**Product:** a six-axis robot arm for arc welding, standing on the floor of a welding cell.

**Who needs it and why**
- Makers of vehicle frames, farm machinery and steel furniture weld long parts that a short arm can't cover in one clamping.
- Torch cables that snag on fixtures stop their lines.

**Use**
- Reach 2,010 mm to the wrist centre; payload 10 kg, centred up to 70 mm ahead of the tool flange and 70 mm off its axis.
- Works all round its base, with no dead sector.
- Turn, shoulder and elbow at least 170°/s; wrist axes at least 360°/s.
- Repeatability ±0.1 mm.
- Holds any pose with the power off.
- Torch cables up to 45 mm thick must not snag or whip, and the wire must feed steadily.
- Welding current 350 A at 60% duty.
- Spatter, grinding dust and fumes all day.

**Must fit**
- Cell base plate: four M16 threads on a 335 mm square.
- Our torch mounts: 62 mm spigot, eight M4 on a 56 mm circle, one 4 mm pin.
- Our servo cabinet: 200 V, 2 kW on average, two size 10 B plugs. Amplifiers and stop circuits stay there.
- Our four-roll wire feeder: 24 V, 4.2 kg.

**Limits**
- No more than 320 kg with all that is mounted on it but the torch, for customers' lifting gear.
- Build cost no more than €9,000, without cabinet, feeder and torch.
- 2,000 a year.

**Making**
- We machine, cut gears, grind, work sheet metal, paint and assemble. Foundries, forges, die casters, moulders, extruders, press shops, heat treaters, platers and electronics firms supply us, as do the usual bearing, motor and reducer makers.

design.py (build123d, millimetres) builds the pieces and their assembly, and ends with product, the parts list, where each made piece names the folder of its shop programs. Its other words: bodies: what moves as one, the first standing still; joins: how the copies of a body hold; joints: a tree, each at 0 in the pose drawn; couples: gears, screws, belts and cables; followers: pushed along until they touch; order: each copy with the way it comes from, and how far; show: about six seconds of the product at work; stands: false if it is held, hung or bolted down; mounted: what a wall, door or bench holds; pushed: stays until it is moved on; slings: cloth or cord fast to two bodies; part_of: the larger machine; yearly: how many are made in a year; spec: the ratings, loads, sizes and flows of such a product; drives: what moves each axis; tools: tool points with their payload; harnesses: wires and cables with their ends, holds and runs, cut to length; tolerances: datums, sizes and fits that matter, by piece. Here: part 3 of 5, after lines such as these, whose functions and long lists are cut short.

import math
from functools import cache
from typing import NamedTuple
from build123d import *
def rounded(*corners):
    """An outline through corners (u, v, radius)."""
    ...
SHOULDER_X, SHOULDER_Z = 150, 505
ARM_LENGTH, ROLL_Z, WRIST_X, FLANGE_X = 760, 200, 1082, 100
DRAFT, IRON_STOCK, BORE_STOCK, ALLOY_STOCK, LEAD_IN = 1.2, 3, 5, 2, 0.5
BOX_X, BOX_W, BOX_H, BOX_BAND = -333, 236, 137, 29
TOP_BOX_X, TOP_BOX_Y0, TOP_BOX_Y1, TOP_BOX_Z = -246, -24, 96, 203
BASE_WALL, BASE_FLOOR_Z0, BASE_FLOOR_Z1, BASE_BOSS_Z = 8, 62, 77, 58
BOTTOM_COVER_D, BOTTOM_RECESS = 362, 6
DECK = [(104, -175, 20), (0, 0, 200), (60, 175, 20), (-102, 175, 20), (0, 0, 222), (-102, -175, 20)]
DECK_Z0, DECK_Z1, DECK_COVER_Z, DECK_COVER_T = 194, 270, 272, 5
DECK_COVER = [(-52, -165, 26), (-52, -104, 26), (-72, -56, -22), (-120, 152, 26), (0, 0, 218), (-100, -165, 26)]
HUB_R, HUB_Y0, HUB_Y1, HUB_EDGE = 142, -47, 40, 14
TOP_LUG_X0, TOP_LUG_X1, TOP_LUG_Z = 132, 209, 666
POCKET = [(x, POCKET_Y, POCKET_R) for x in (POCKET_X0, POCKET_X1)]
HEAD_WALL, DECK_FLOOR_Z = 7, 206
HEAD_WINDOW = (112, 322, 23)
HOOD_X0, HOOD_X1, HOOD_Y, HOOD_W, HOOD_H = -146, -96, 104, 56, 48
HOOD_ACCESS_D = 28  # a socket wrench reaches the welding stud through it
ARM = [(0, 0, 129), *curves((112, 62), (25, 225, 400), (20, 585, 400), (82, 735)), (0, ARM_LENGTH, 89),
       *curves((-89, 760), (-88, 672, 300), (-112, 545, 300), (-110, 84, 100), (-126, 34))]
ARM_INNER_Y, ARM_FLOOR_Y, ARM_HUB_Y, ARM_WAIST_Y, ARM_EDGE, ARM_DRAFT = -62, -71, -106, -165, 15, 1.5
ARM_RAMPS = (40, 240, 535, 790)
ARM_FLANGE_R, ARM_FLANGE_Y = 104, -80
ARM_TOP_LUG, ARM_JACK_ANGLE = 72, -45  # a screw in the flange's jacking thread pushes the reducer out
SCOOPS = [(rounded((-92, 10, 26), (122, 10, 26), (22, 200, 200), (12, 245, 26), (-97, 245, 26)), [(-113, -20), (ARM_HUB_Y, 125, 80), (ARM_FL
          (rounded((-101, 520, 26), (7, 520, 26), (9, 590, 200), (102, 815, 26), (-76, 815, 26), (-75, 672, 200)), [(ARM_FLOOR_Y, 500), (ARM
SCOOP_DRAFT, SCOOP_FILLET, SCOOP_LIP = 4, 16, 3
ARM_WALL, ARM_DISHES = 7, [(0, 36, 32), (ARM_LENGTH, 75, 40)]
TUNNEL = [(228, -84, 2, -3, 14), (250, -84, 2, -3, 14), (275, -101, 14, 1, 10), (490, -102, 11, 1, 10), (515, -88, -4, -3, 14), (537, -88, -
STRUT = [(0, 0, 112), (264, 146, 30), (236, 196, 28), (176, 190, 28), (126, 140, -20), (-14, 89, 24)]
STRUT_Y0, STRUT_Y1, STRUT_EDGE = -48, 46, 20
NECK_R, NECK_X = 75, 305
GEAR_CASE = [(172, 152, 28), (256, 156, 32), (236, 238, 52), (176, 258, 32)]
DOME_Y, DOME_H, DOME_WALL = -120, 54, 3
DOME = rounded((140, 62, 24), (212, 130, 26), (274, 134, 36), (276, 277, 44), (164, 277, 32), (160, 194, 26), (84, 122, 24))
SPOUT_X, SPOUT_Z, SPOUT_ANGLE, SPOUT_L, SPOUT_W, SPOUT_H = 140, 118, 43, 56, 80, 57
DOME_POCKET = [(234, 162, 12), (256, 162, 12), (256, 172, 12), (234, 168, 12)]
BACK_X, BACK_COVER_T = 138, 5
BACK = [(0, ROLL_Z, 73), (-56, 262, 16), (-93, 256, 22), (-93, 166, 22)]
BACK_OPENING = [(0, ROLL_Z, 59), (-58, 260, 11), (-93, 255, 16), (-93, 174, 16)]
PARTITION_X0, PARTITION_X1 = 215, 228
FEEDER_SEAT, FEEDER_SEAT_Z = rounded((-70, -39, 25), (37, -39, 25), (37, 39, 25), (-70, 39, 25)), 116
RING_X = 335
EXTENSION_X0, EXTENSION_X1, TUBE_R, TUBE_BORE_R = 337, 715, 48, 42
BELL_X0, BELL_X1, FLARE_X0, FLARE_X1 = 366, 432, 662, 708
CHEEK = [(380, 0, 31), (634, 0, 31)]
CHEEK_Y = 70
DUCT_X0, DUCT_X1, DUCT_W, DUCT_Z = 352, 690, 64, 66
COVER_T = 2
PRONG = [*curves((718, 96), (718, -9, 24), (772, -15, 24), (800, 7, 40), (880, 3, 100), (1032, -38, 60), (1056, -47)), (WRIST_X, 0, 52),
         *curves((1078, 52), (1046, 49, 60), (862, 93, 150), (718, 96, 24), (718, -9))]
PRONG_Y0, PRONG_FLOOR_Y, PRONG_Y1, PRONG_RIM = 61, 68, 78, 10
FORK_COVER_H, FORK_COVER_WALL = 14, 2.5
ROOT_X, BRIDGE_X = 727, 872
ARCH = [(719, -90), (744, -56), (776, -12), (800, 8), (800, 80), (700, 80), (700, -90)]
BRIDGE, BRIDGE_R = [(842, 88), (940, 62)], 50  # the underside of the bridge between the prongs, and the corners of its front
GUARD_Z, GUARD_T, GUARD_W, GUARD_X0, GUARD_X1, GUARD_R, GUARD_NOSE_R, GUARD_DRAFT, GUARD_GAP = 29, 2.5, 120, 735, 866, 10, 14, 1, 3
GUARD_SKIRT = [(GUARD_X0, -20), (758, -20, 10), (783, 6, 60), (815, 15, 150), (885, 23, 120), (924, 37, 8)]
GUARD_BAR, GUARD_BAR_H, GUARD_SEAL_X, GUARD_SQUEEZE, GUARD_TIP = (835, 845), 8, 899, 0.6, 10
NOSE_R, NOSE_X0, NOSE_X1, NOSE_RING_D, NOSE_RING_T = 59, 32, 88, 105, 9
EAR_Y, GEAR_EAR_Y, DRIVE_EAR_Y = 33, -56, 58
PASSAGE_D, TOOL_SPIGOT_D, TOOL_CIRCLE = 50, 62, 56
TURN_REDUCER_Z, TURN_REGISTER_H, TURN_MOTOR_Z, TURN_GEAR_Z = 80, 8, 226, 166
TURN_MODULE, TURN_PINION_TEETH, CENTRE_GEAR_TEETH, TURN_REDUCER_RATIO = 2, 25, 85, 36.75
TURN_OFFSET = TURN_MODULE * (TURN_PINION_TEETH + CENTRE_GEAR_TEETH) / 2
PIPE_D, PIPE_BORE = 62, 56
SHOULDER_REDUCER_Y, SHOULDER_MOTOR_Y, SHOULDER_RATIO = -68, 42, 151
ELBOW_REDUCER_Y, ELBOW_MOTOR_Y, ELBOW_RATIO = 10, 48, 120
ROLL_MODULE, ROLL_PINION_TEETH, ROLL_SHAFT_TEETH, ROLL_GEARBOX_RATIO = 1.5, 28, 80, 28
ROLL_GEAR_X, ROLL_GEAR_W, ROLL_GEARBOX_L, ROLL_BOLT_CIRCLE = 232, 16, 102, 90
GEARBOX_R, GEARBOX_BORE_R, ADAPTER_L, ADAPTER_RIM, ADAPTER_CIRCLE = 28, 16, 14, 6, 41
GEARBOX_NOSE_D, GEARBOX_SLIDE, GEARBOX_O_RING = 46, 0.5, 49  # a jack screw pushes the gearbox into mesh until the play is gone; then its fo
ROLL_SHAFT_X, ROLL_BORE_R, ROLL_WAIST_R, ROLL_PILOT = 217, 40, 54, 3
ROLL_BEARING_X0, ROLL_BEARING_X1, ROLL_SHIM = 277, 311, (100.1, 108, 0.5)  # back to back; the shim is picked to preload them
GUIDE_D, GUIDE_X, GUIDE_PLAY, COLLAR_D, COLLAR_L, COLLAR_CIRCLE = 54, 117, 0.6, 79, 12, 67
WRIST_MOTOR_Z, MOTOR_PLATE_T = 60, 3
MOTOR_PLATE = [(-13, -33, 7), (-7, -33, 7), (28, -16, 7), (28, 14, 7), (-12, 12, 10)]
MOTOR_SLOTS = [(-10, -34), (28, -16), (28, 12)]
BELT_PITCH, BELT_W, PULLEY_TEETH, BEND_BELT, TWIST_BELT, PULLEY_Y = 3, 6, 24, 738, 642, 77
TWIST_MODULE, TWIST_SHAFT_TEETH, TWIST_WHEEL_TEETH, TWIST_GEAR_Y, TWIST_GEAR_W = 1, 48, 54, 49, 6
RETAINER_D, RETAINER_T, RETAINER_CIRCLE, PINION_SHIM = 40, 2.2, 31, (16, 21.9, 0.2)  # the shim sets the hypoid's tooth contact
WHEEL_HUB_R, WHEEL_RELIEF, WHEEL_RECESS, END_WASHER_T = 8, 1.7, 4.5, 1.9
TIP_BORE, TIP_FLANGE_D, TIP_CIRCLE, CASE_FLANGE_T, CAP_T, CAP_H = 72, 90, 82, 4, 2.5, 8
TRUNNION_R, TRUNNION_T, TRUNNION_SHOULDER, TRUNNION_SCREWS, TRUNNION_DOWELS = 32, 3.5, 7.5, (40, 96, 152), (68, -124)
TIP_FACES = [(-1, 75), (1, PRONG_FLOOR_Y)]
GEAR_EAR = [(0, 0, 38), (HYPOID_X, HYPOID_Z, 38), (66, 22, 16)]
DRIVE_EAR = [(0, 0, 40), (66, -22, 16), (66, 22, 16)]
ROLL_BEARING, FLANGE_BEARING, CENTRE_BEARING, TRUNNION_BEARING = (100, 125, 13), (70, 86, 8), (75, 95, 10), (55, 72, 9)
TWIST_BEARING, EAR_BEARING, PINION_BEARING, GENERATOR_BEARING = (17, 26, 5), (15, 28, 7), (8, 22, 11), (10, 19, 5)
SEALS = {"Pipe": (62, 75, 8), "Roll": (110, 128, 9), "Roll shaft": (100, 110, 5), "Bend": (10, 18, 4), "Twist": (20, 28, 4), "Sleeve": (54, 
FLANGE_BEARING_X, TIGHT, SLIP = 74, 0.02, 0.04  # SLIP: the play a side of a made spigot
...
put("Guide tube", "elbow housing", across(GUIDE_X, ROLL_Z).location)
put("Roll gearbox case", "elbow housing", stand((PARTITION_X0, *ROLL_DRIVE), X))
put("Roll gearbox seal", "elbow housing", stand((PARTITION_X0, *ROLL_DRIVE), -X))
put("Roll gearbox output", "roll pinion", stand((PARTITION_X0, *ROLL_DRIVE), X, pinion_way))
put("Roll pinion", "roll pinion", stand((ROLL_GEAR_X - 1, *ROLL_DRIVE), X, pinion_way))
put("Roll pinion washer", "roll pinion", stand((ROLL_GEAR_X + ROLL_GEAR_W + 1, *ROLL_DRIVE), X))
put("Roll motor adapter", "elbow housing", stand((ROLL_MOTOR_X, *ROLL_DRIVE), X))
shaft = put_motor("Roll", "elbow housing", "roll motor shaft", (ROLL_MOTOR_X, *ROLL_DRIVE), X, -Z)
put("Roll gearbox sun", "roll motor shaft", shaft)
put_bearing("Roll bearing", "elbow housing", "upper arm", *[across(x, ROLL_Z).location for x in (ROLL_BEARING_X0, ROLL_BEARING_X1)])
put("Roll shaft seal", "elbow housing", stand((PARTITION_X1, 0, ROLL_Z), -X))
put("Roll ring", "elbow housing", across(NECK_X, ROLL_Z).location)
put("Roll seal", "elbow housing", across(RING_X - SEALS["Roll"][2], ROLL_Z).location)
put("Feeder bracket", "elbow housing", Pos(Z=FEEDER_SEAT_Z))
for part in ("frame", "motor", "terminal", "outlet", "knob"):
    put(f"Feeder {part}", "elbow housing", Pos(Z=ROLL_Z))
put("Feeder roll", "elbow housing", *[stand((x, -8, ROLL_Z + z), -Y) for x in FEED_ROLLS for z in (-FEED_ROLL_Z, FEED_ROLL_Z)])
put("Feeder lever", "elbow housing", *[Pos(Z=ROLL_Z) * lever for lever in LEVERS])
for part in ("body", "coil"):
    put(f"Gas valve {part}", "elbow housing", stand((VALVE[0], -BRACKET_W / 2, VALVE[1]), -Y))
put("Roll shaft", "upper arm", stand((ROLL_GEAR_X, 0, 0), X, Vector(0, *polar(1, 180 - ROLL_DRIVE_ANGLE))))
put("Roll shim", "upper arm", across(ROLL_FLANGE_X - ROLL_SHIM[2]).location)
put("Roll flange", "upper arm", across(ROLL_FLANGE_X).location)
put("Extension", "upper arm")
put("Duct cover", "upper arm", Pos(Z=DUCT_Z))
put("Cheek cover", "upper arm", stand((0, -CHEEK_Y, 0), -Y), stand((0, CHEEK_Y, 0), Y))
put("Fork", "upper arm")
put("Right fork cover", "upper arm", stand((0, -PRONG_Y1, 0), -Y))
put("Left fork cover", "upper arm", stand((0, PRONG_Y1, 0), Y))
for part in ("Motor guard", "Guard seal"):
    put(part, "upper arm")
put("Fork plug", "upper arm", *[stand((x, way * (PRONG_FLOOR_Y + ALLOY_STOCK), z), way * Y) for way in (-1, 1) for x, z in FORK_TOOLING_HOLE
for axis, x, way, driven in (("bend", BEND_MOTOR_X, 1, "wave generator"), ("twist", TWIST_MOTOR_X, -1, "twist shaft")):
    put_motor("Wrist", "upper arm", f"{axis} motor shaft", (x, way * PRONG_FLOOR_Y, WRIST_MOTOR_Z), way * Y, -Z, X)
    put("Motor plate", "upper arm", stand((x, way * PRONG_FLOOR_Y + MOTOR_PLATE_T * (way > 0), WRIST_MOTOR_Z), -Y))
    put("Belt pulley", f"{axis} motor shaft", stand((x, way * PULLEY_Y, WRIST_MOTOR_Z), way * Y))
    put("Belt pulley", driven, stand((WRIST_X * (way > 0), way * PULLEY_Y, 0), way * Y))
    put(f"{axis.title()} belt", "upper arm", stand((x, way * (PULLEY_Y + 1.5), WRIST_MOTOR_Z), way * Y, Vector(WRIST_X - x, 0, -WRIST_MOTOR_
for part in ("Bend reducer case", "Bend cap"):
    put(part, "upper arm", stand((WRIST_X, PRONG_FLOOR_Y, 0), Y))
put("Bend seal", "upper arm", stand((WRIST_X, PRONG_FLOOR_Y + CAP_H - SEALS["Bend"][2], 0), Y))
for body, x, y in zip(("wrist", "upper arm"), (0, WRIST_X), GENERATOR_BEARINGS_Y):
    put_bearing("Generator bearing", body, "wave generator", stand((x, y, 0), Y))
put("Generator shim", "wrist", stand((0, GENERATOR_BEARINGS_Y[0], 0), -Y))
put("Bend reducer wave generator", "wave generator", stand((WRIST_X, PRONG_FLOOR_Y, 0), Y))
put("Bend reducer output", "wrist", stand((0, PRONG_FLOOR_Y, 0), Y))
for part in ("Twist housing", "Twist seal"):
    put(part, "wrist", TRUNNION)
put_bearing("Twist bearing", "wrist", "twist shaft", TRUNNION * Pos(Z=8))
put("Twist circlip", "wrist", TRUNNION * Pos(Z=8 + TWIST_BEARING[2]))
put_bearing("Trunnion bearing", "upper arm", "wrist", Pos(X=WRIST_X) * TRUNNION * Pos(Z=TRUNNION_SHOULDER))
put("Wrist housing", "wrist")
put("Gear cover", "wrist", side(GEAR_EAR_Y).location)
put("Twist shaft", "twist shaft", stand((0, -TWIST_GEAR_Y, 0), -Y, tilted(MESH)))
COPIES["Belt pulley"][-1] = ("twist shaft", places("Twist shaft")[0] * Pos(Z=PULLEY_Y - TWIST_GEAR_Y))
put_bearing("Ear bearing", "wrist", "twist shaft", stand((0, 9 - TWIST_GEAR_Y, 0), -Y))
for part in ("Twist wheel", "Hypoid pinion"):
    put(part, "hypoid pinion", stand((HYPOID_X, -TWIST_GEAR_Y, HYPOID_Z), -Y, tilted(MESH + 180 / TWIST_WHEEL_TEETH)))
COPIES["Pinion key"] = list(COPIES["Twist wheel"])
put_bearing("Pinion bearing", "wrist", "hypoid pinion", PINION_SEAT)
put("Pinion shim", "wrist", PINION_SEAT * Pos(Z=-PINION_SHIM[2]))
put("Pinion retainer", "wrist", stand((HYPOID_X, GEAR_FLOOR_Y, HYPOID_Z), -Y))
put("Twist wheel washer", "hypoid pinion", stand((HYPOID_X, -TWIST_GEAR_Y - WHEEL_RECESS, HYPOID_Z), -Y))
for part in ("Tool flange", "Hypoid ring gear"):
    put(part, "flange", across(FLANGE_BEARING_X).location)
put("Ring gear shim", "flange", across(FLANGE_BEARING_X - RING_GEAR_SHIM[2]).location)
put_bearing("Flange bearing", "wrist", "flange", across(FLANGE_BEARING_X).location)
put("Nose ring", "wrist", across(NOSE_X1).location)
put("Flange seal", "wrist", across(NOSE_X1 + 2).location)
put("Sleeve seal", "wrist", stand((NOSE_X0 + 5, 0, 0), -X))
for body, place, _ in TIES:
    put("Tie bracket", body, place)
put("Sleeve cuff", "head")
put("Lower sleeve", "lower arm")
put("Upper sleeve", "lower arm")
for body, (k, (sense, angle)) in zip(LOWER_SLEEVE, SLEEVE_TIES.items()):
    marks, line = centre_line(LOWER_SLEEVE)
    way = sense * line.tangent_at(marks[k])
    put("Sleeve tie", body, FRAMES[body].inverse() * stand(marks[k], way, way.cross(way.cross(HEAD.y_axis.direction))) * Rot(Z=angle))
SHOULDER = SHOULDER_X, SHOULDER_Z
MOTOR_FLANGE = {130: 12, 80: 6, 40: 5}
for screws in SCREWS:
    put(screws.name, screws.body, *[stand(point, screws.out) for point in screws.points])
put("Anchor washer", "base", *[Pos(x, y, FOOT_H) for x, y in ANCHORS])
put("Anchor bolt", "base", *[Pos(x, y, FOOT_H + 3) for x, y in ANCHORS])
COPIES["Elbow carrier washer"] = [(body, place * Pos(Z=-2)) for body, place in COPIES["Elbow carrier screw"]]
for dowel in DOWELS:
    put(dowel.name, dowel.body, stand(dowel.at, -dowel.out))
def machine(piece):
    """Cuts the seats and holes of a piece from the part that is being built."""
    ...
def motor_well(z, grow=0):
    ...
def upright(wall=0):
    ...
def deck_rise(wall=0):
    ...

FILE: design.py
@cache
def head_skin():
    case_z = TURN_REDUCER_Z + TURN_REDUCER.flange_z1
    with BuildPart() as skin:
        extrude(outline(DECK, level(DECK_Z0)), DECK_Z1 - DECK_Z0)
        fillet(skin.edges().group_by(Axis.Z)[-1], 3)
        add(deck_rise())
        add(upright())
        add(drafted([(*SHOULDER, HUB_R)], side(0), -HUB_Y0, HUB_Y1, HUB_EDGE))
        add(drafted(oblong(TOP_LUG_X0, TOP_LUG_X1, 600, TOP_LUG_Z, 5), side(0), 34, 14, 2))
        add(drafted([(*SHOULDER, 86)], side(HUB_Y1 - 2), 0, SHOULDER_MOTOR_Y + IRON_STOCK - HUB_Y1 + 2))
        add(block(-STRIKER_W / 2, STRIKER_W / 2, -SWING_Y - 10, -SWING_Y + 10, STRIKER_Z, DECK_Z0 + 2, 3))  # it strikes the swinging dog
        extrude(outline(DECK_COVER, level(DECK_Z1 - 2)), DECK_COVER_Z + IRON_STOCK - DECK_Z1 + 2)
        extrude(outline([(0, 0, 128), (0, TURN_OFFSET, 40)], level(case_z - IRON_STOCK)), DECK_Z0 - case_z + 10)
        add(motor_well(TURN_MOTOR_Z + IRON_STOCK), mode=Mode.SUBTRACT)
    return skin.part


@cache
def head_room():
    turn_r, shoulder_r = TURN_REDUCER.body_d / 2 - BORE_STOCK, SHOULDER_REDUCER.body_d / 2 - BORE_STOCK
    shoulder = Plane((SHOULDER_X, 0, SHOULDER_Z), x_dir=Z, z_dir=Y)
    with BuildPart() as room:
        extrude(outline(DECK, level(DECK_FLOOR_Z), -HEAD_WALL), DECK_Z1 - HEAD_WALL - DECK_FLOOR_Z)
        fillet(room.edges().filter_by(Plane.XY), 5)
        add(deck_rise(HEAD_WALL))
        add(upright(HEAD_WALL + 2))
        add(rod(2 * 134, (SHOULDER_X, -60, SHOULDER_Z), 120 * Y), mode=Mode.SUBTRACT)
        add(motor_well(DECK_Z0, HEAD_WALL), mode=Mode.SUBTRACT)
        extrude(outline(DECK_COVER, level(DECK_Z1 - 20), -20), 50)
        extrude(outline(POCKET, level(DECK_Z1 - 30)), 90)
        add(rod(2 * HEAD_WINDOW[2], (HEAD_WINDOW[0], 0, HEAD_WINDOW[1]), 60 * Y))
        add(blended([(0, 100), (turn_r, 100), (turn_r, 183, 4), (29, 183), (29, 215), (0, 215)]))
        add(rod(64, (0, TURN_OFFSET, TURN_GEAR_Z - 17), 100 * Z))
        add(blended([(0, -70), (118, -70), (118, -31), (shoulder_r, -31), (shoulder_r, 10), (88, 21, 6), (30, 21), (30, 70), (0, 70)], shoulder))
    return room.part


def make_turning_head():
    with BuildPart() as head:
        add(head_skin())
        add(head_room(), mode=Mode.SUBTRACT)
        add(beyond(-Z, TURN_REDUCER_Z + TURN_REDUCER.flange_z1), mode=Mode.SUBTRACT)
        extrude(outline(DECK_COVER, level(DECK_COVER_Z), 1), 10, mode=Mode.SUBTRACT)
        add(motor_well(TURN_MOTOR_Z), mode=Mode.SUBTRACT)
        add(rod(2 * 88, (SHOULDER_X, SHOULDER_MOTOR_Y, SHOULDER_Z), 10 * Y), mode=Mode.SUBTRACT)
        machine("Turning head")
    return head.part


def arm_dog(plane, way, height, grow=0):
    stop = ELBOW_STOP
    return drafted(oblong(stop.r0, stop.r1, *sorted((way * stop.dog_w / 2, -way * (stop.dog_w / 2 + IRON_STOCK))), 3), plane, height, grow=grow)


def scoop(chain, floor):
    with BuildPart() as hollow:
        add(drafted(chain, side(ARM_WAIST_Y - 10), 0, 120, draft=SCOOP_DRAFT))
        extrude(polygon([*floor, (-200, floor[-1][1]), (-200, floor[0][1])], across(0)), 200, both=True, mode=Mode.INTERSECT)
        fillet([e for e in hollow.edges() if e.bounding_box().min.Y > ARM_WAIST_Y], SCOOP_FILLET)
    return hollow.part


def stop_groove():
    bridge = [plane.from_local_coords((r, way * (SHOULDER_STOP.buffer_l - IRON_STOCK), 0)) for plane, way in SHOULDER_STOPS for r in (80, 150)[::way]]
    profile = [(STOP_GROOVE_R0, STOP_GROOVE_Y, 2), (STOP_GROOVE_R1, STOP_GROOVE_Y, 2), (STOP_GROOVE_R1 + 0.7, ARM_INNER_Y + 1), (STOP_GROOVE_R0 - 0.7, ARM_INNER_Y + 1)]
    return blended(profile, Plane((0, 0, 0), x_dir=-Z, z_dir=Y)) - drafted(rounded(*[(c.X, c.Z, 3) for c in bridge]), side(STOP_GROOVE_Y - 1), 0, 24, draft=2)


@cache
def arm_skin():
    a, b, c, d = ARM_RAMPS
    flank = [(0, -140), (0, 860), (ARM_HUB_Y, 860), (ARM_HUB_Y, d, 200), (ARM_WAIST_Y, c, 200), (ARM_WAIST_Y, b, 100), (ARM_HUB_Y, a, 200), (ARM_HUB_Y, -140)]
    parting, elbow, r = side(ARM_INNER_Y), Plane((0, 0, ARM_LENGTH), x_dir=Z, z_dir=Y), ARM_FLANGE_R
    with BuildPart() as skin:
        add(drafted(ARM, parting, 110, draft=ARM_DRAFT))
        extrude(polygon(flank, across(0)), 200, both=True, mode=Mode.INTERSECT)
        fillet([e for e in skin.edges() if e.bounding_box().max.Y < ARM_FLANGE_Y], ARM_EDGE)
        for chain, floor in SCOOPS:
            trim(scoop(chain, floor))
            fillet(skin.edges(Select.NEW), SCOOP_LIP)
        add(blended([(0, ELBOW_CASE_Y + IRON_STOCK), (r - 0.2, ELBOW_CASE_Y + IRON_STOCK), (r, ARM_INNER_Y), (r - 0.5, ARM_FLANGE_Y, 6),
                     (r - 14, ARM_FLANGE_Y - 4, 8), (r - 22, ARM_FLANGE_Y - 18), (0, ARM_FLANGE_Y - 18)], elbow))
        add(drafted([(*ARM_JACK, 11)], parting, ARM_INNER_Y - ARM_FLANGE_Y + 8, edge=3, draft=3))
        add(drafted(oblong(60, r - 2, -13, 13, 5), Plane((0, ARM_INNER_Y, ARM_LENGTH), x_dir=tilted(ARM_TOP_LUG), z_dir=-Y), ARM_INNER_Y - ARM_HUB_Y - 2, edge=3))
        add([arm_dog(plane.offset(-2), way, ELBOW_STOP.face_y - ARM_INNER_Y + 2) for plane, way in ARM_DOGS])
    return skin.part


@cache
def arm_room():
    with BuildPart() as room:
        add(Solid.make_loft([outline(oblong(x0, x1, ARM_WAIST_Y + ARM_WALL, ARM_FLOOR_Y + step, r), level(z)).outer_wire() for z, x0, x1, step, r in TUNNEL], True))
        add([drafted([(0, z, r)], side(ARM_INNER_Y + 8), depth, edge=6, draft=4) for z, r, depth in ARM_DISHES])
        add(stop_groove())
    return room.part


def make_lower_arm():
    with BuildPart() as arm:
        add(arm_skin())
        add(arm_room(), mode=Mode.SUBTRACT)
        add(rod(2 * ARM_FLANGE_R + 12, (0, ELBOW_CASE_Y, ARM_LENGTH), 10 * Y), mode=Mode.SUBTRACT)
        trim(*[arm_dog(plane.offset(ELBOW_STOP.face_y - LUG_Y), way, 5, 1) for plane, way in ARM_DOGS])
        trim(*[prism(outline(chain, floor), depth * Y) for chain, floor, depth in GROOVE_CUTS + DOG_CUTS])
        machine("Lower arm")
    return arm.part


def elbow_lug(y, height, grow=0):  # one lug lies between both buffers
    stop = ELBOW_STOP
    corners = [plane.from_local_coords((r, way * (stop.dog_w / 2 + stop.buffer_l - ALLOY_STOCK), 0)) for plane, way in ELBOW_STOPS for r in (stop.r0, stop.r1)[::way]]
    return drafted(rounded(*[(c.X, c.Z, 3) for c in corners]), side(y), height, grow=grow)

@cache
def elbow_skin():
    with BuildPart() as skin:
        add(blended([(0, BACK_X - 40), (NECK_R, BACK_X - 40), (NECK_R, NECK_X + 35), (0, NECK_X + 35)], Plane((0, 0, ROLL_Z), x_dir=-Z, z_dir=X)))
        add(drafted(GEAR_CASE, side(0), ALLOY_STOCK - DOME_Y, 24, 12))
        fillet(skin.edges(Select.NEW), 8)
        add(drafted(STRUT, side(0), -STRUT_Y0, STRUT_Y1, STRUT_EDGE))
        fillet(skin.edges(Select.NEW), 5)
        add(beyond(X, NECK_X + ALLOY_STOCK), mode=Mode.SUBTRACT)
        add(rod(2 * NECK_R + 4, (BACK_X - ALLOY_STOCK, 0, ROLL_Z), -60 * X), mode=Mode.SUBTRACT)
        extrude(outline(BACK, across(BACK_X - ALLOY_STOCK)), 36)
        add(drafted([(0, 0, 84)], side(STRUT_Y1 - 4), 0, ELBOW_MOTOR_Y + ALLOY_STOCK - STRUT_Y1 + 4))
        add(drafted(oblong(-36, 22, 80, FEEDER_SEAT_Z + ALLOY_STOCK, 4), side(0), 36, 36))
        plane, way = ELBOW_STOPS[1]
        add(drafted(rounded(*[(r, way * (ELBOW_STOP.dog_w / 2 + v), 3) for r, v in BUFFER_SEAT[::way]]), plane.offset(STRUT_Y0), -STRUT_Y0, 4, grow=2))
        add(elbow_lug(STRUT_Y0 + 3, STRUT_Y0 - LUG_Y + 3 + ALLOY_STOCK))
        add(drafted([(*polar(96, ELBOW_DOGS[0]), 18), (*ELBOW_ZERO, 11)], side(0), -STRUT_Y0, 4, 2))  # ear for the zero hole
    return skin.part


@cache
def elbow_room():
    roll, y, z = across(0, ROLL_Z), *ROLL_DRIVE
    with BuildPart() as room:
        add(blended([(0, BACK_X + 14), (67, BACK_X + 14, 4), (67, PARTITION_X0 + 2, 4), (49, PARTITION_X0 + 2), (49, PARTITION_X1),
                     (64.5, PARTITION_X1, 3), (64.5, ROLL_BEARING_X0 - 3, 3), (60, ROLL_BEARING_X0 + 2), (60, NECK_X + 30), (0, NECK_X + 30)], roll))
        add(prism(outline(BACK_OPENING, across(BACK_X - 30)), (PARTITION_X0 + 32 - BACK_X) * X))
        add([prism(outline(opening, side(-80)), -60 * Y) for opening in (oblong(162, 204, 152, 232, 14), DOME_POCKET)])
        add(prism(outline(GEARBOX_PAD, across(PARTITION_X0 - ALLOY_STOCK)), 10 * X), mode=Mode.SUBTRACT)
        add(rod(GEARBOX_NOSE_D - 2 * ALLOY_STOCK, (PARTITION_X0 - 5, y, z), 20 * X))
        add(rod(54, (PARTITION_X1, y, z), 30 * X))
        add(blended([(0, -70), (84, -70), (84, 6, 4), (25, 6), (25, 70), (0, 70)], Plane((0, 0, 0), x_dir=X, z_dir=Y)))
        add(drafted(rounded((100, -34, 10), (250, 110, 10), (24, 102, 10), (92, 56, 60)), side(0), 39, 37, 8) - rod(226, (0, -23, 0), -28 * Y))
        add(prism(outline(oblong(150, 205, -36, 26, 14), level(100)), 70 * Z))
        add(rod(2 * STRUT_WINDOW[2], (STRUT_WINDOW[0], 0, STRUT_WINDOW[1]), 70 * Y))
    return room.part


def make_elbow_housing():
    with BuildPart() as housing:
        add(elbow_skin())
        add(elbow_room(), mode=Mode.SUBTRACT)
        trim(beyond(X, NECK_X), beyond(-Y, DOME_Y), elbow_lug(LUG_Y, 5, 1))
        trim(*[prism(outline(chain, floor), -depth * Y) for chain, floor, depth in LUG_CUTS])
        add(prism(outline(BACK, across(BACK_X), 1), -10 * X), mode=Mode.SUBTRACT)
        add(rod(2 * 86, (0, ELBOW_MOTOR_Y, 0), 10 * Y), mode=Mode.SUBTRACT)
        extrude(outline(FEEDER_SEAT, level(FEEDER_SEAT_Z)), 10, mode=Mode.SUBTRACT)
        add(prism(outline(GEARBOX_PAD, across(PARTITION_X0), 0.5), -ALLOY_STOCK * X), mode=Mode.SUBTRACT)
        machine("Elbow housing")
    return housing.part


DUCT = oblong(DUCT_X0, DUCT_X1, -DUCT_W / 2, DUCT_W / 2, 24)


@cache
def extension_skin():
    x0, x1 = EXTENSION_X0 - ALLOY_STOCK, EXTENSION_X1 + 3 + ALLOY_STOCK
    with BuildPart() as skin:
        add(blended([(0, x0 - 20), (NECK_R, x0 - 20), (NECK_R, BELL_X0, 30), (TUBE_R, BELL_X1, 60), (TUBE_R, FLARE_X0, 50), (NECK_R, FLARE_X1, 8),
                     (NECK_R, x1), (0, x1)], Plane((0, 0, 0), x_dir=Z, z_dir=X)))
        add(drafted(CHEEK, side(0), 90, 90, grow=3))
        fillet(skin.edges(Select.NEW), 8)
        add(drafted(DUCT, level(0), 95, grow=2))
        fillet(skin.edges(Select.NEW), 4)
        trim(beyond(-X, x0), beyond(Z, DUCT_Z + ALLOY_STOCK), beyond(Y, CHEEK_Y + ALLOY_STOCK), beyond(-Y, -CHEEK_Y - ALLOY_STOCK))
    return skin.part


@cache
def extension_room():
    with BuildPart() as room:
        add(blended([(0, EXTENSION_X0 - 30), (ROLL_BORE_R - 1, EXTENSION_X0 - 30), (ROLL_BORE_R - 1, EXTENSION_X0 + 26, 4), (54, BELL_X0 + 6, 4),
                     (54, 398, 10), (TUBE_BORE_R, BELL_X1 - 4, 30), (TUBE_BORE_R, EXTENSION_X1 + 30), (0, EXTENSION_X1 + 30)], across(0)))
        add(drafted([(388, 0, 25), (630, 0, 25)], side(0), CHEEK_Y - 8, CHEEK_Y - 8, 5))
        extrude(outline([(388, 0, 17), (628, 0, 17)], side(0)), CHEEK_Y + 25, both=True)
        add(drafted(oblong(376, DUCT_X1 - 10, 12, DUCT_Z - 8, 8), side(0), DUCT_W / 2 - 5, DUCT_W / 2 - 5, 4))
        for x0, x1 in ((380, 606), (618, DUCT_X1 - 12)):
            extrude(outline(oblong(x0, x1, -19, 19, 12), level(40)), 50)
        extrude(outline(oblong(588, 612, -5, 5, 3), level(DUCT_Z - 8)), 5, mode=Mode.SUBTRACT)  # tongue for a cable tie
        add(prism(outline(WIRE_SLOT, across(DUCT_X1 - 30)), 80 * X))
    return room.part


def make_extension():
    with BuildPart() as extension:
        add(extension_skin())
        add(extension_room(), mode=Mode.SUBTRACT)
        add(beyond(-X, EXTENSION_X0), mode=Mode.SUBTRACT)
        add(turned([(0, 3), (FORK_SPIGOT_D / 2 - SLIP, 3, LEAD_IN), (FORK_SPIGOT_D / 2 - SLIP, 0), (90, 0), (90, 10), (0, 10)], across(EXTENSION_X1)), mode=Mode.SUBTRACT)
        trim(beyond(Z, DUCT_Z), beyond(Y, CHEEK_Y), beyond(-Y, -CHEEK_Y))
        machine("Extension")
    return extension.part


@cache
def fork_skin():
    with BuildPart() as skin:
        add(rod(2 * NECK_R, (EXTENSION_X1 - ALLOY_STOCK, 0, 0), 100 * X))
        add(Solid.make_loft([polygon(ARCH, side(y)).outer_wire().translate(tilted(135) * abs(y) * math.tan(math.radians(2))) for y in (-90, 0, 90)], True), mode=Mode.INTERSECT)
        add(drafted(PRONG, side(0), PRONG_Y1 + ALLOY_STOCK, PRONG_Y1 + ALLOY_STOCK, grow=PRONG_Y1 * math.tan(math.radians(DRAFT))))
    return skin.part


@cache
def fork_room():
    with BuildPart() as room:
        extrude(polygon([(ROOT_X, -24), (760, -24), (760, -70), (940, -70), *BRIDGE[::-1], (ROOT_X, 88, 5)], side(0)), PRONG_Y0, both=True)
        add(rod(132, (ROOT_X, 0, 0), 80 * X) & Solid.make_box(100, 2 * PRONG_Y0, 80, Plane((ROOT_X, -PRONG_Y0, -80))))
        extrude(outline(oblong(BRIDGE_X, 1260, -PRONG_Y0, PRONG_Y0, BRIDGE_R), level(-70)), 180)
        extrude(outline(oblong(*GUARD_BAR, GUARD_Z - ALLOY_STOCK, GUARD_Z + GUARD_BAR_H, 2), side(0)), PRONG_Y0 + 5, both=True, mode=Mode.SUBTRACT)
        add(prism(outline(WIRE_SLOT, across(EXTENSION_X1 - 20)), 40 * X))
        add(rod(GUIDE_D - 2 * ALLOY_STOCK, (EXTENSION_X1 - 20, 0, 0), 40 * X))
        add(rod(TIP_BORE - 2 * ALLOY_STOCK, (WRIST_X, -100, 0), 200 * Y))
        for x, way in ((BEND_MOTOR_X, 1), (TWIST_MOTOR_X, -1)):  # motor windows
            add(prism(outline(oblong(x - 22, x + 22, WRIST_MOTOR_Z - 29, WRIST_MOTOR_Z + 21.5, 5), side(way * 50)), way * 30 * Y))
            add(prism(outline(PRONG, side(way * (PRONG_FLOOR_Y + ALLOY_STOCK)), -PRONG_RIM), way * 20 * Y))  # belt pocket
        trim(turned(sleeve(TIP_BORE - 2 * ALLOY_STOCK, TIP_FLANGE_D - 2, PRONG_FLOOR_Y, TIP_FACES[0][1] + ALLOY_STOCK), Plane((WRIST_X, 0, 0), z_dir=-Y)))  # bearing boss
    return room.part


def make_fork():
    with BuildPart() as fork:
        add(fork_skin())
        add(fork_room(), mode=Mode.SUBTRACT)
        add(beyond(-X, EXTENSION_X1), mode=Mode.SUBTRACT)
        for way in (-1, 1):
            add(prism(outline(PRONG, side(way * PRONG_Y1), 5), way * 10 * Y), mode=Mode.SUBTRACT)
            add(prism(outline(MOTOR_PADS[way], side(way * PRONG_FLOOR_Y)), way * 20 * Y), mode=Mode.SUBTRACT)
        extrude(outline(oblong(820, 860, -PRONG_Y0 + 1, PRONG_Y0 - 1, 9), level(GUARD_Z - 5)), 5, mode=Mode.SUBTRACT)
        machine("Fork")
    return fork.part


@cache
def wrist_skin():
    with BuildPart() as skin:
        add(blended([(0, NOSE_X0), (NOSE_R - 9, NOSE_X0, 6), (NOSE_R, NOSE_X0 + 22, 10), (NOSE_R, NOSE_X1 + ALLOY_STOCK), (0, NOSE_X1 + ALLOY_STOCK)], across(0)))
        add(drafted(GEAR_EAR, side(0), -GEAR_EAR_Y + ALLOY_STOCK, grow=1.5))
        add(drafted(DRIVE_EAR, side(0), 0, DRIVE_EAR_Y + ALLOY_STOCK, grow=1.5))
        add(drafted(oblong(54, NOSE_X1 + 1, -NOSE_R - 6, NOSE_R + 6, 5), side(0), 9, 9, 4))
    return skin.part


@cache
def wrist_room():
    with BuildPart() as room:
        extrude(outline(oblong(-70, NOSE_X0, -EAR_Y, EAR_Y, 2), level(0)), 80, both=True)
        add(turned([(0, 0), (25, 0), (25, 50), (39, 50), (39, 110), (0, 110)], across(0)))
    return room.part


def make_wrist_housing():
    with BuildPart() as housing:
        add(wrist_skin())
        add(wrist_room(), mode=Mode.SUBTRACT)
        trim(beyond(X, NOSE_X1), beyond(-Y, GEAR_EAR_Y), beyond(Y, DRIVE_EAR_Y))
        machine("Wrist housing")
    return housing.part


# ================================================================ die-cast covers
def notches(chain, points, r, z, height, draft):
    """Screw pockets that open through the edge of a cover."""
    edge = outline(chain, grow=8).outer_wire()
    ends = [edge.closest_points(Vertex(u, v, 0))[0] for u, v in points]
    return [drafted([(u, v, r), (end.X, end.Y, r)], level(z), height, draft=-draft) for (u, v), end in zip(points, ends)]


@cache
def fork_cover_skin():
    with BuildPart() as skin:
        add(drafted(PRONG, Plane.XY, FORK_COVER_H, edge=5, draft=3))
        add(notches(PRONG, FORK_NOTCHES, 4.2, 5, FORK_COVER_H, 3), mode=Mode.SUBTRACT)
    return skin.part


@cache
def fork_cover_room():
    with BuildPart() as room:
        add(drafted(PRONG, level(-1), FORK_COVER_H + 1 - FORK_COVER_WALL, edge=2.5, grow=-FORK_COVER_WALL, draft=3))
        add(notches(PRONG, FORK_NOTCHES, 6, -2, FORK_COVER_H + 2, 3), mode=Mode.SUBTRACT)
    return room.part


def make_right_fork_cover():
    with BuildPart() as cover:
        add(fork_cover_skin())
        add(fork_cover_room(), mode=Mode.SUBTRACT)
        machine("Right fork cover")
    return cover.part


def make_left_fork_cover():
    with BuildPart() as cover:
        add(fork_cover_skin())
        add(fork_cover_room(), mode=Mode.SUBTRACT)
        mirror(about=Plane.XZ, mode=Mode.REPLACE)
        machine("Left fork cover")
    return cover.part


SPOUT_MOUTH = Plane((SPOUT_X, SPOUT_Z, 0), z_dir=(*polar(1, SPOUT_ANGLE), -0.06))
SPOUT, SPOUT_PLANE = oblong(-14, SPOUT_L, -SPOUT_W / 2, SPOUT_W / 2, 14), Plane((SPOUT_X, SPOUT_Z, 0), x_dir=polar(1, SPOUT_ANGLE), z_dir=Z)


@cache
def dome_skin():
    with BuildPart() as skin:
        add(drafted(DOME, Plane.XY, DOME_H, edge=20, draft=4))
        add(drafted(SPOUT, SPOUT_PLANE, SPOUT_H, edge=8, draft=4))
        add(notches(DOME, DOME_NOTCHES, 4.5, 5, DOME_H, 2), mode=Mode.SUBTRACT)
        split(bisect_by=SPOUT_MOUTH)
    return skin.part


@cache
def dome_room():
    with BuildPart() as room:
        add(drafted(DOME, level(-1), DOME_H + 1 - DOME_WALL, edge=20 - DOME_WALL, grow=-DOME_WALL, draft=4))
        add(drafted(SPOUT, SPOUT_PLANE.offset(-1), SPOUT_H + 1 - DOME_WALL, edge=8 - DOME_WALL, grow=-DOME_WALL, draft=4))
        add(notches(DOME, DOME_NOTCHES, 7, -2, DOME_H + 2, 2), mode=Mode.SUBTRACT)
    return room.part


def make_dome_cover():
    with BuildPart() as cover:
        add(dome_skin())
        add(dome_room(), mode=Mode.SUBTRACT)
        machine("Dome cover")
    return cover.part


@cache
def hood_skin():
    with BuildPart() as skin:
        add(drafted(oblong(-2.5, HOOD_X1 - HOOD_X0, -HOOD_W / 2, HOOD_W / 2, 6), Plane.XY, HOOD_H, edge=3, draft=2))
        add(drafted([(28, -36, 7), (28, 36, 7)], Plane.XY, 5, draft=3))
    return skin.part


@cache
def hood_room():
    return drafted(oblong(4, HOOD_X1 - HOOD_X0 - 3, 3 - HOOD_W / 2, HOOD_W / 2 - 3, 4), level(-1), HOOD_H - 2, edge=1.5, draft=2)


def make_outlet_hood():
    with BuildPart() as hood:
        add(hood_skin())
        add(hood_room(), mode=Mode.SUBTRACT)
        add(beyond(-X, 0), mode=Mode.SUBTRACT)
        trim(rod(24, (0, 0, HOOD_SOCKET_Z), 10 * X), rod(HOOD_ACCESS_D, (HOOD_X1 - HOOD_X0, 0, HOOD_SOCKET_Z), -10 * X))
        machine("Outlet hood")
    return hood.part


# ================================================================ sheet metal
def plate(piece, chain, thickness, windows=()):
    with BuildPart() as sheet:
        extrude(outline(chain), thickness, dir=Z)
        for window in windows:
            extrude(outline(window), thickness, dir=Z, mode=Mode.SUBTRACT)
        machine(piece)
    return sheet.part


def make_bottom_cover():
    return plate("Bottom cover", [(0, 0, BOTTOM_COVER_D / 2)], COVER_T)


def make_box_lid():
    return plate("Box lid", oblong(BOX_X, TOP_BOX_X - 2, TOP_BOX_Y0 + 2, TOP_BOX_Y1 - 2, 6), COVER_T)


def make_connector_plate():
    sockets = [oblong(y - 17.5, y + 17.5, z - 32.5, z + 32.5, 3) for y, z in CABINET_SOCKETS]  # size 10 B, EN 175301-801
    standoffs = [[(BOARD_AT[0] + v, BOARD_AT[1] + u, 2.1)] for u, v in BOARD_HOLES]
    return plate("Connector plate", CONNECTOR_PLATE, PLATE_T, [*sockets, *standoffs, [(*FEEDER_SOCKET, 12)], [(*WELDING_INLET, 12)], [(*GAS_INLET, 5.25)], [(*GREASE_INLET, 5.25)]])


def make_rating_plate():
    return plate("Rating plate", oblong(-28, 28, -26, 26, 2), RATING_PLATE_T)


def make_deck_cover():
    return plate("Deck cover", DECK_COVER, DECK_COVER_T, [HOOD_WINDOW])


def make_back_cover():
    y, z = ROLL_DRIVE
    leads = oblong(y - 22, y + 24, z - 62, z - 38, 11)
    return plate("Back cover", BACK, BACK_COVER_T, [[(y, z, GEARBOX_R + 1)], leads, [(0, ROLL_Z, GUIDE_D / 2 + 0.5)], [(-58, 175, 7), (-58, 120, 7)]])


def make_duct_cover():
    return plate("Duct cover", DUCT, COVER_T)


def make_cheek_cover():
    return plate("Cheek cover", CHEEK, COVER_T)


def make_gear_cover():  # set in liquid gasket
    return plate("Gear cover", GEAR_EAR, COVER_T, [[(0, 0, 26.5)], *[[(*polar(TRUNNION_R, MESH + a), 1.7)] for a in TRUNNION_DOWELS]])


def make_motor_plate():
    slots = [[(u - 1.5, v, 2.25), (u + 1.5, v, 2.25)] for u, v in MOTOR_SLOTS]
    return plate("Motor plate", MOTOR_PLATE, MOTOR_PLATE_T, [[(0, 0, WRIST_MOTOR.spigot_d / 2 + 0.15)], *slots])


def make_shoulder_stop_dog():
    return plate("Shoulder stop dog", SHOULDER_DOG, SHOULDER_DOG_H)


def make_swinging_dog():
    return plate("Swinging dog", SWING_DOG, SWING_T)


SADDLE_R = LEAD_D / 2 + LINER_T


def make_cable_saddle():
    r, t, foot = SADDLE_R, SADDLE_T, SADDLE_L / 2
    with BuildPart() as saddle:
        with BuildSketch(Plane.XZ) as section:
            Rectangle(2 * foot, t, align=(Align.CENTER, Align.MIN))
            SlotCenterToCenter(2 * r, 2 * (r + t), rotation=90)
            SlotCenterToCenter(2 * r, 2 * r, rotation=90, mode=Mode.SUBTRACT)
            Rectangle(2 * foot, 4 * r, align=(Align.CENTER, Align.MAX), mode=Mode.SUBTRACT)
            for height, radius in ((t, t), (0, 2 * t)):
                fillet([v for v in section.vertices() if abs(v.Y - height) < 1e-6 and abs(v.X) < r + t + 0.1], radius)
        extrude(amount=SADDLE_W / 2, both=True)
        machine("Cable saddle")
    return saddle.part


def make_tie_bracket():
    with BuildPart() as bracket:
        extrude(strip([(0, TIE_H), (0, 0), (TIE_FOOT + 3, 0)], TIE_T, TIE_T, side(0)), TIE_W / 2, both=True)
        extrude(outline(oblong(-TIE_BAR_L / 2, TIE_BAR_L / 2, TIE_H - TIE_BAR_W, TIE_H, 3), across(0)), TIE_T, dir=X)
        machine("Tie bracket")
    return bracket.part


def make_feeder_bracket():
    half = BRACKET_W / 2
    with BuildPart() as bracket:
        extrude(strip([(-half, BRACKET_H), (-half, 0), (half, 0), (half, BRACKET_H)], BRACKET_T, BRACKET_T, across(BRACKET_X0)), BRACKET_X1 - BRACKET_X0, dir=X)
        extrude(outline(BRACKET_SLOT, side(0)), half, dir=-Y, mode=Mode.SUBTRACT)
        machine("Feeder bracket")
    return bracket.part


# ================================================================ moulded guard
def under_bridge(x, gap):
    (x0, z0), (x1, z1) = BRIDGE
    return x, z0 + (z1 - z0) * (x - x0) / (x1 - x0) - gap


@cache
def guard_form(wall=0):
    """The way that the guard leaves to the torch cable: an arch under the wrist motors, which turns up round the front of the bridge."""
    half, foot, r = GUARD_W / 2 - wall, GUARD_SKIRT[0][1], BRIDGE_R + BRIDGE_X - GUARD_X1
    lean, middle = math.tan(math.radians(GUARD_DRAFT)), PRONG_Y0 - BRIDGE_R
    with BuildPart() as bay:
        add(block(GUARD_X0 - 20, GUARD_X1 + r, -2 * half, 2 * half, GUARD_Z - wall, 110))
        trim(drafted(oblong(GUARD_X1, WRIST_X, -middle - r, middle + r, r), level(GUARD_Z - GUARD_T - 1), 100, grow=-wall, draft=GUARD_DRAFT))
        fillet(bay.edges(Select.NEW).group_by(Axis.Z)[0].filter_by(lambda e: e.center().X < GUARD_X1 + r - 1), GUARD_NOSE_R + wall)
    with BuildPart() as form:
        extrude(polygon([(-half, foot), (half, foot), (half - 120 * lean, foot + 120), (120 * lean - half, foot + 120)], across(GUARD_X0 - 10)), 230)
        trim(bay.part)
        fillet([e for e in form.edges(Select.NEW) if abs(e.center().Y) > half - 3 and e.center().Z < foot + 119], GUARD_R - wall)
    return form.part


def guard_side(*lower_edge):
    """The guard as it is seen from the side; its wings run out along the prongs."""
    return prism(polygon([*lower_edge, (*under_bridge(GUARD_SKIRT[-1][0] - GUARD_TIP, GUARD_GAP), 6), under_bridge(GUARD_X0 + 5, GUARD_GAP)], side(-GUARD_W)), 2 * GUARD_W * Y)


def make_motor_guard():
    with BuildPart() as guard:
        add(guard_form())
        trim(guard_form(GUARD_T))
        add(guard_side(*GUARD_SKIRT), mode=Mode.INTERSECT)
        machine("Motor guard")
    return guard.part


def tip_r(module, count):
    return module * (count + 2) / 2


SHAFT_L, FLANGE_L, RING_L, TOOL_L = ROLL_FLANGE_X + ROLL_PILOT - ROLL_GEAR_X, EXTENSION_X0 + 3 - ROLL_FLANGE_X, RING_X - NECK_X, FLANGE_X - FLANGE_BEARING_X
PIPE_L, PULLEY_Z = DECK_FLOOR_Z + 2 - BASE_BOSS_Z, PULLEY_Y - TWIST_GEAR_Y
ROLL_JOURNAL, EAR_JOURNAL, TWIST_JOURNAL = (ROLL_BEARING[0] + 0.01) / 2, (EAR_BEARING[0] + 0.01) / 2, (TWIST_BEARING[0] + 0.01) / 2  # k5, k6, k6
SEAL_JOURNAL, SHAFT_TAIL, SHAFT_STEP = (SEALS["Roll shaft"][0] - 0.06) / 2, ROLL_SHAFT_X - ROLL_GEAR_X, ROLL_BEARING_X0 - ROLL_GEAR_X
RING_NOSE, RING_STEP, RING_SEAL = ROLL_BEARING_X0 + ROLL_BEARING[2] - NECK_X, ROLL_BEARING_X1 - NECK_X, RING_L - SEALS["Roll"][2]
RING_SPIGOT_R = (ROLL_BEARING[1] + TIGHT) / 2  # pressed into the first roll bearing's seat, so that the second stays in line
TRUNNION_JOURNAL, TRUNNION_L = (TRUNNION_BEARING[0] + TIGHT) / 2, TRUNNION_SHOULDER + TRUNNION_BEARING[2]
C = LEAD_IN
PROFILES = {
    "Centre pipe": [(PIPE_BORE / 2, -3, 2), (35, -3, C), (35, 0), (PIPE_D / 2 + 0.045, 0), (PIPE_D / 2 + 0.045, 22),
                    (PIPE_D / 2 - 0.05, 23), (PIPE_D / 2 - 0.05, PIPE_L, 1), (PIPE_BORE / 2, PIPE_L, 1)],
    "Turn pinion": [(12, 0, C), (20, 0, C), (20, 24), (tip_r(TURN_MODULE, TURN_PINION_TEETH), 24, C), (tip_r(TURN_MODULE, TURN_PINION_TEETH), TURN_PINION_L, C), (12, TURN_PINION_L, C)],
    "Roll pinion": [(8, 0, C), (tip_r(ROLL_MODULE, ROLL_PINION_TEETH), 0, C), (tip_r(ROLL_MODULE, ROLL_PINION_TEETH), ROLL_GEAR_W + 2, C), (8, ROLL_GEAR_W + 2, C)],
    "Roll shaft": [(ROLL_BORE_R, SHAFT_TAIL, C), (SEAL_JOURNAL, SHAFT_TAIL, C), (SEAL_JOURNAL, 0), (tip_r(ROLL_MODULE, ROLL_SHAFT_TEETH), 0, C),
                   (tip_r(ROLL_MODULE, ROLL_SHAFT_TEETH), ROLL_GEAR_W, C), (ROLL_WAIST_R, ROLL_GEAR_W), (ROLL_WAIST_R, SHAFT_STEP), (ROLL_JOURNAL, SHAFT_STEP),
                   (ROLL_JOURNAL, SHAFT_L, C), (ROLL_BORE_R, SHAFT_L, C)],
    "Roll flange": [(50.02, 0, C), (55, 0, C), (55, FLANGE_L - 4), (55 - SLIP, FLANGE_L - 3.5), (55 - SLIP, FLANGE_L, C), (ROLL_BORE_R, FLANGE_L, C), (ROLL_BORE_R, ROLL_PILOT, C), (50.02, ROLL_PILOT)],
    "Roll ring": [(59, RING_NOSE, C), (RING_SPIGOT_R, RING_NOSE, C), (RING_SPIGOT_R, 0), (NECK_R, 0, C), (NECK_R, RING_L, 1), (64, RING_L, C), (64, RING_SEAL),
                  (62.49, RING_SEAL, C), (62.49, RING_STEP), (59, RING_STEP)],  # set in liquid gasket
    "Roll motor adapter": [(ROLL_MOTOR.spigot_d / 2, 0, C), (ROLL_MOTOR.square / 2, 0, C), (ROLL_MOTOR.square / 2, ADAPTER_RIM, 1.5), (GEARBOX_R, ADAPTER_L), (GEARBOX_BORE_R - SLIP, ADAPTER_L),
                           (GEARBOX_BORE_R - SLIP, ADAPTER_L + 3, C), (13.5, ADAPTER_L + 3, C), (13.5, 4, C), (ROLL_MOTOR.spigot_d / 2, 4)],
    "Guide collar": [(GUIDE_D / 2 + 0.1, 0, C), (COLLAR_D / 2, 0, C), (COLLAR_D / 2, COLLAR_L, C), (GUIDE_D / 2 + 0.1, COLLAR_L, C)],
    "Bend cap": [(9.51, -2, C), (13, -2, C), (13, 2.5), (34.02, 2.5, 0.3), (34.02, CASE_FLANGE_T), (TIP_FLANGE_D / 2, CASE_FLANGE_T, 0.3), (TIP_FLANGE_D / 2, CASE_FLANGE_T + CAP_T, 0.3),
                 (26, CASE_FLANGE_T + CAP_T), (26, CAP_H, C), (9, CAP_H, C), (9, 4), (8, 4), (8, 3), (9.51, 3)],  # set in liquid gasket
    "Twist housing": [(14, 0, C), (35.5, 0, C), (35.5, TRUNNION_T, C), (29, TRUNNION_T), (29, TRUNNION_SHOULDER), (TRUNNION_JOURNAL, TRUNNION_SHOULDER), (TRUNNION_JOURNAL, TRUNNION_L, C),
                      (13, TRUNNION_L, C), (13, 14.3), (13.6, 14.3), (13.6, 13), (13, 13), (13, 8), (11.5, 8), (11.5, 4), (14, 4)],  # circlip groove to DIN 472
    "Pinion retainer": [(11.05, 0.1), (RETAINER_D / 2, 0.1, 0.2), (RETAINER_D / 2, RETAINER_T, 0.2), (8.75, RETAINER_T, 0.2), (8.75, 1), (11.05, 1)],
    "Twist shaft": [(0, -9), (EAR_JOURNAL, -9, C), (EAR_JOURNAL, -2), (9, -2), (9, 0), (tip_r(TWIST_MODULE, TWIST_SHAFT_TEETH), 0, 0.3), (tip_r(TWIST_MODULE, TWIST_SHAFT_TEETH), TWIST_GEAR_W, 0.3),
                    (10, TWIST_GEAR_W), (10, 17, C), (TWIST_JOURNAL, 17), (TWIST_JOURNAL, PULLEY_Z - 1, C), (4, PULLEY_Z - 1), (4, PULLEY_Z + 7, 0.3), (0, PULLEY_Z + 7)],
    "Twist wheel": [(4 - TIGHT / 2, 0, 0.3), (6.1, 0), (6.1, 0.5), (WHEEL_HUB_R, 0.5), (WHEEL_HUB_R, WHEEL_RELIEF), (tip_r(TWIST_MODULE, TWIST_WHEEL_TEETH), WHEEL_RELIEF, 0.3),
                    (tip_r(TWIST_MODULE, TWIST_WHEEL_TEETH), TWIST_GEAR_W, 0.3), (6.5, TWIST_GEAR_W), (6.5, WHEEL_RECESS), (4 - TIGHT / 2, WHEEL_RECESS)],
    "Tool flange": [(PASSAGE_D / 2, NOSE_X0 - FLANGE_BEARING_X, C), (27, NOSE_X0 - FLANGE_BEARING_X, C), (27, -2), (35, -2, C), (35, 8), (37.5, 8), (37.5, 12, C), (32, 12),
                    (32, TOOL_L - 3, C), (TOOL_SPIGOT_D / 2, TOOL_L - 3), (TOOL_SPIGOT_D / 2, TOOL_L, 0.3), (PASSAGE_D / 2, TOOL_L, 0.3)],
    "Nose ring": [(40, -6), (43 - SLIP, -6, C), (43 - SLIP, CLAMP_GAP), (NOSE_RING_D / 2, CLAMP_GAP, C), (NOSE_RING_D / 2, NOSE_RING_T, 1), (37, NOSE_RING_T, C), (37, 2), (33, 2), (33, 0), (40, 0)],
}
# Module, teeth, and where they start and end
GEARS = {
    "Turn pinion": (TURN_MODULE, TURN_PINION_TEETH, 24, TURN_PINION_L),
    "Roll pinion": (ROLL_MODULE, ROLL_PINION_TEETH, 0, ROLL_GEAR_W + 2),
    "Roll shaft": (ROLL_MODULE, ROLL_SHAFT_TEETH, 0, ROLL_GEAR_W),
    "Twist shaft": (TWIST_MODULE, TWIST_SHAFT_TEETH, 0, TWIST_GEAR_W),
    "Twist wheel": (TWIST_MODULE, TWIST_WHEEL_TEETH, WHEEL_RELIEF, TWIST_GEAR_W),
}
KEYED = {"Turn pinion": 24, "Roll pinion": 16, "Twist wheel": 8}
JOURNALS = {"Roll shaft": [SEAL_JOURNAL, ROLL_JOURNAL], "Twist shaft": [EAR_JOURNAL, SEALS["Twist"][0] / 2, TWIST_JOURNAL]}
SHAFT_FLAT = 3.5


def flat(z):
    """What the flat for a pulley takes off a shaft's end."""
    return Solid.make_box(5, 10, 10, Plane((SHAFT_FLAT, -5, z)))


def turned_piece(piece, profile=None, cuts=(), extras=()):
    with BuildPart() as part:
        revolve(polygon(chamfered(profile or PROFILES[piece]), Plane.XZ))
        if piece in GEARS:
            module, count, z0, z1 = GEARS[piece]
            gaps = outline([(0, 0, tip_r(module, count) + 1)], level(z0)) - teeth(module, count, level(z0))
            extrude(gaps, z1 - z0, dir=Z, mode=Mode.SUBTRACT)
        if piece in KEYED:
            add(key(KEYED[piece], -5, 50), mode=Mode.SUBTRACT)
        for extra in extras:
            add(extra)
        for cut in cuts:
            add(cut, mode=Mode.SUBTRACT)
        machine(piece)
    return part.part


def make_centre_pipe():
    return turned_piece("Centre pipe")


def make_turn_pinion():
    return turned_piece("Turn pinion")


def make_roll_pinion():
    return turned_piece("Roll pinion")


def make_roll_shaft():
    return turned_piece("Roll shaft")


def make_roll_flange():
    return turned_piece("Roll flange")


def make_roll_ring():
    return turned_piece("Roll ring")


def make_roll_motor_adapter():
    return turned_piece("Roll motor adapter")


def make_guide_collar():
    return turned_piece("Guide collar")


def make_bend_cap():
    return turned_piece("Bend cap")


def make_pinion_retainer():
    return turned_piece("Pinion retainer")

def make_twist_housing():
    return turned_piece("Twist housing")


def make_twist_shaft():
    return turned_piece("Twist shaft", cuts=[flat(PULLEY_Z - 0.5)])


def make_twist_wheel():
    return turned_piece("Twist wheel")


def make_tool_flange():
    return turned_piece("Tool flange")


def make_nose_ring():
    return turned_piece("Nose ring")


def make_guide_tube():
    return turned_piece("Guide tube", sleeve(PASSAGE_D, GUIDE_D, 0, ROOT_X - GUIDE_X - 1))


def make_battery_board():
    return plate("Battery board", oblong(-BOARD_L / 2, BOARD_L / 2, -BOARD_W / 2, BOARD_W / 2, 2), BOARD_T, [[(u, v, 1.6)] for u, v in BOARD_HOLES])


# ================================================================ bought units
def socket_z(motor, part):
    """Where the power and the encoder connection lie along a motor."""
    return -motor.stator_l - (motor.brake_l / 2 if part == "brake" else motor.brake_l + motor.encoder_l / 2)


def octagon(across_flats, z):
    return polygon(ring(across_flats / math.cos(math.pi / 8), 8, 22.5), level(z))


def outlet(motor, part):
    """A round socket on a large motor, a cap with a socket along the body on a small one."""
    z, half = socket_z(motor, part), motor.square / 2
    if motor.square > 100:
        return rod(26 if part == "brake" else 16, (half / 2, 0, z), (half / 2 + 10) * X)
    return Solid.make_box(half / 2 + SOCKET_CAP_H, SOCKET_CAP_W, 14, Plane((half / 2, 1 if part == "brake" else -1 - SOCKET_CAP_W, z - 7)))


def o_ring(bore, z):
    return Pos(Z=z) * Solid.make_torus((bore + CORD) / 2, CORD / 2)


def spigot_groove(d, z):
    return turned(sleeve(d - 2 * GROOVE_DEPTH, d + 1, z - GROOVE_W / 2, z + GROOVE_W / 2))


def spigot_seal(d, z):
    return unit("seal", [o_ring(d - 2 * GROOVE_DEPTH, z)])


def face_groove(bore):
    return turned(sleeve(bore + CORD - GROOVE_W, bore + CORD + GROOVE_W, 0, GROOVE_DEPTH))


def face_seal(bore):
    return unit("seal", [o_ring(bore, GROOVE_DEPTH - CORD / 2)])


def motor_stator(name, motor):
    s, length, journal = motor.square, motor.stator_l, motor.shaft_d / 2 + 2.05
    end, gap = 0.16 * s, 0.27 * s + 0.5
    with BuildPart() as stator:
        extrude(outline(oblong(-s / 2, s / 2, -s / 2, s / 2, s / 8)), MOTOR_FLANGE[s], dir=-Z)
        extrude(octagon(s - 2, 0), length, dir=-Z)
        Cylinder(motor.spigot_d / 2 - 0.025, motor.spigot_h, align=ON_FACE)
        add(turned([(0, 10), (journal, 10), (journal, -end), (gap, -end), (gap, end / 2 - length), (journal, end / 2 - length), (journal, -length), (0, -length)]), mode=Mode.SUBTRACT)
        if f"{name} motor seal" in COPIES:
            trim(spigot_groove(motor.spigot_d, motor.spigot_h / 2))
        machine(f"{name} motor stator")
    return stator.part


def motor_rotor(name, motor):
    s, r, tip = motor.square, motor.shaft_d / 2, motor.shaft_l
    front, back = (-6, 4 - motor.stator_l) if motor is ROLL_MOTOR else (-0.16 * s - 2, 0.08 * s + 2 - motor.stator_l)
    tail = -motor.stator_l - motor.brake_l - motor.encoder_l / 2
    shoulder = SHAFT_SHOULDER if s > 100 else motor.spigot_h
    profile = [(0, tail), (r + 2, tail), (r + 2, back), (0.27 * s, back), (0.27 * s, front), (r + 2, front), (r + 2, shoulder), (r, shoulder), (r, tip, 0.3), (0, tip)]
    if motor is WRIST_MOTOR:
        return turned_piece(f"{name} motor rotor", profile, cuts=[flat(tip - 7.5)])
    return turned_piece(f"{name} motor rotor", profile, extras=[key(motor.shaft_d, shoulder + 4, tip - 3, 0.02)])
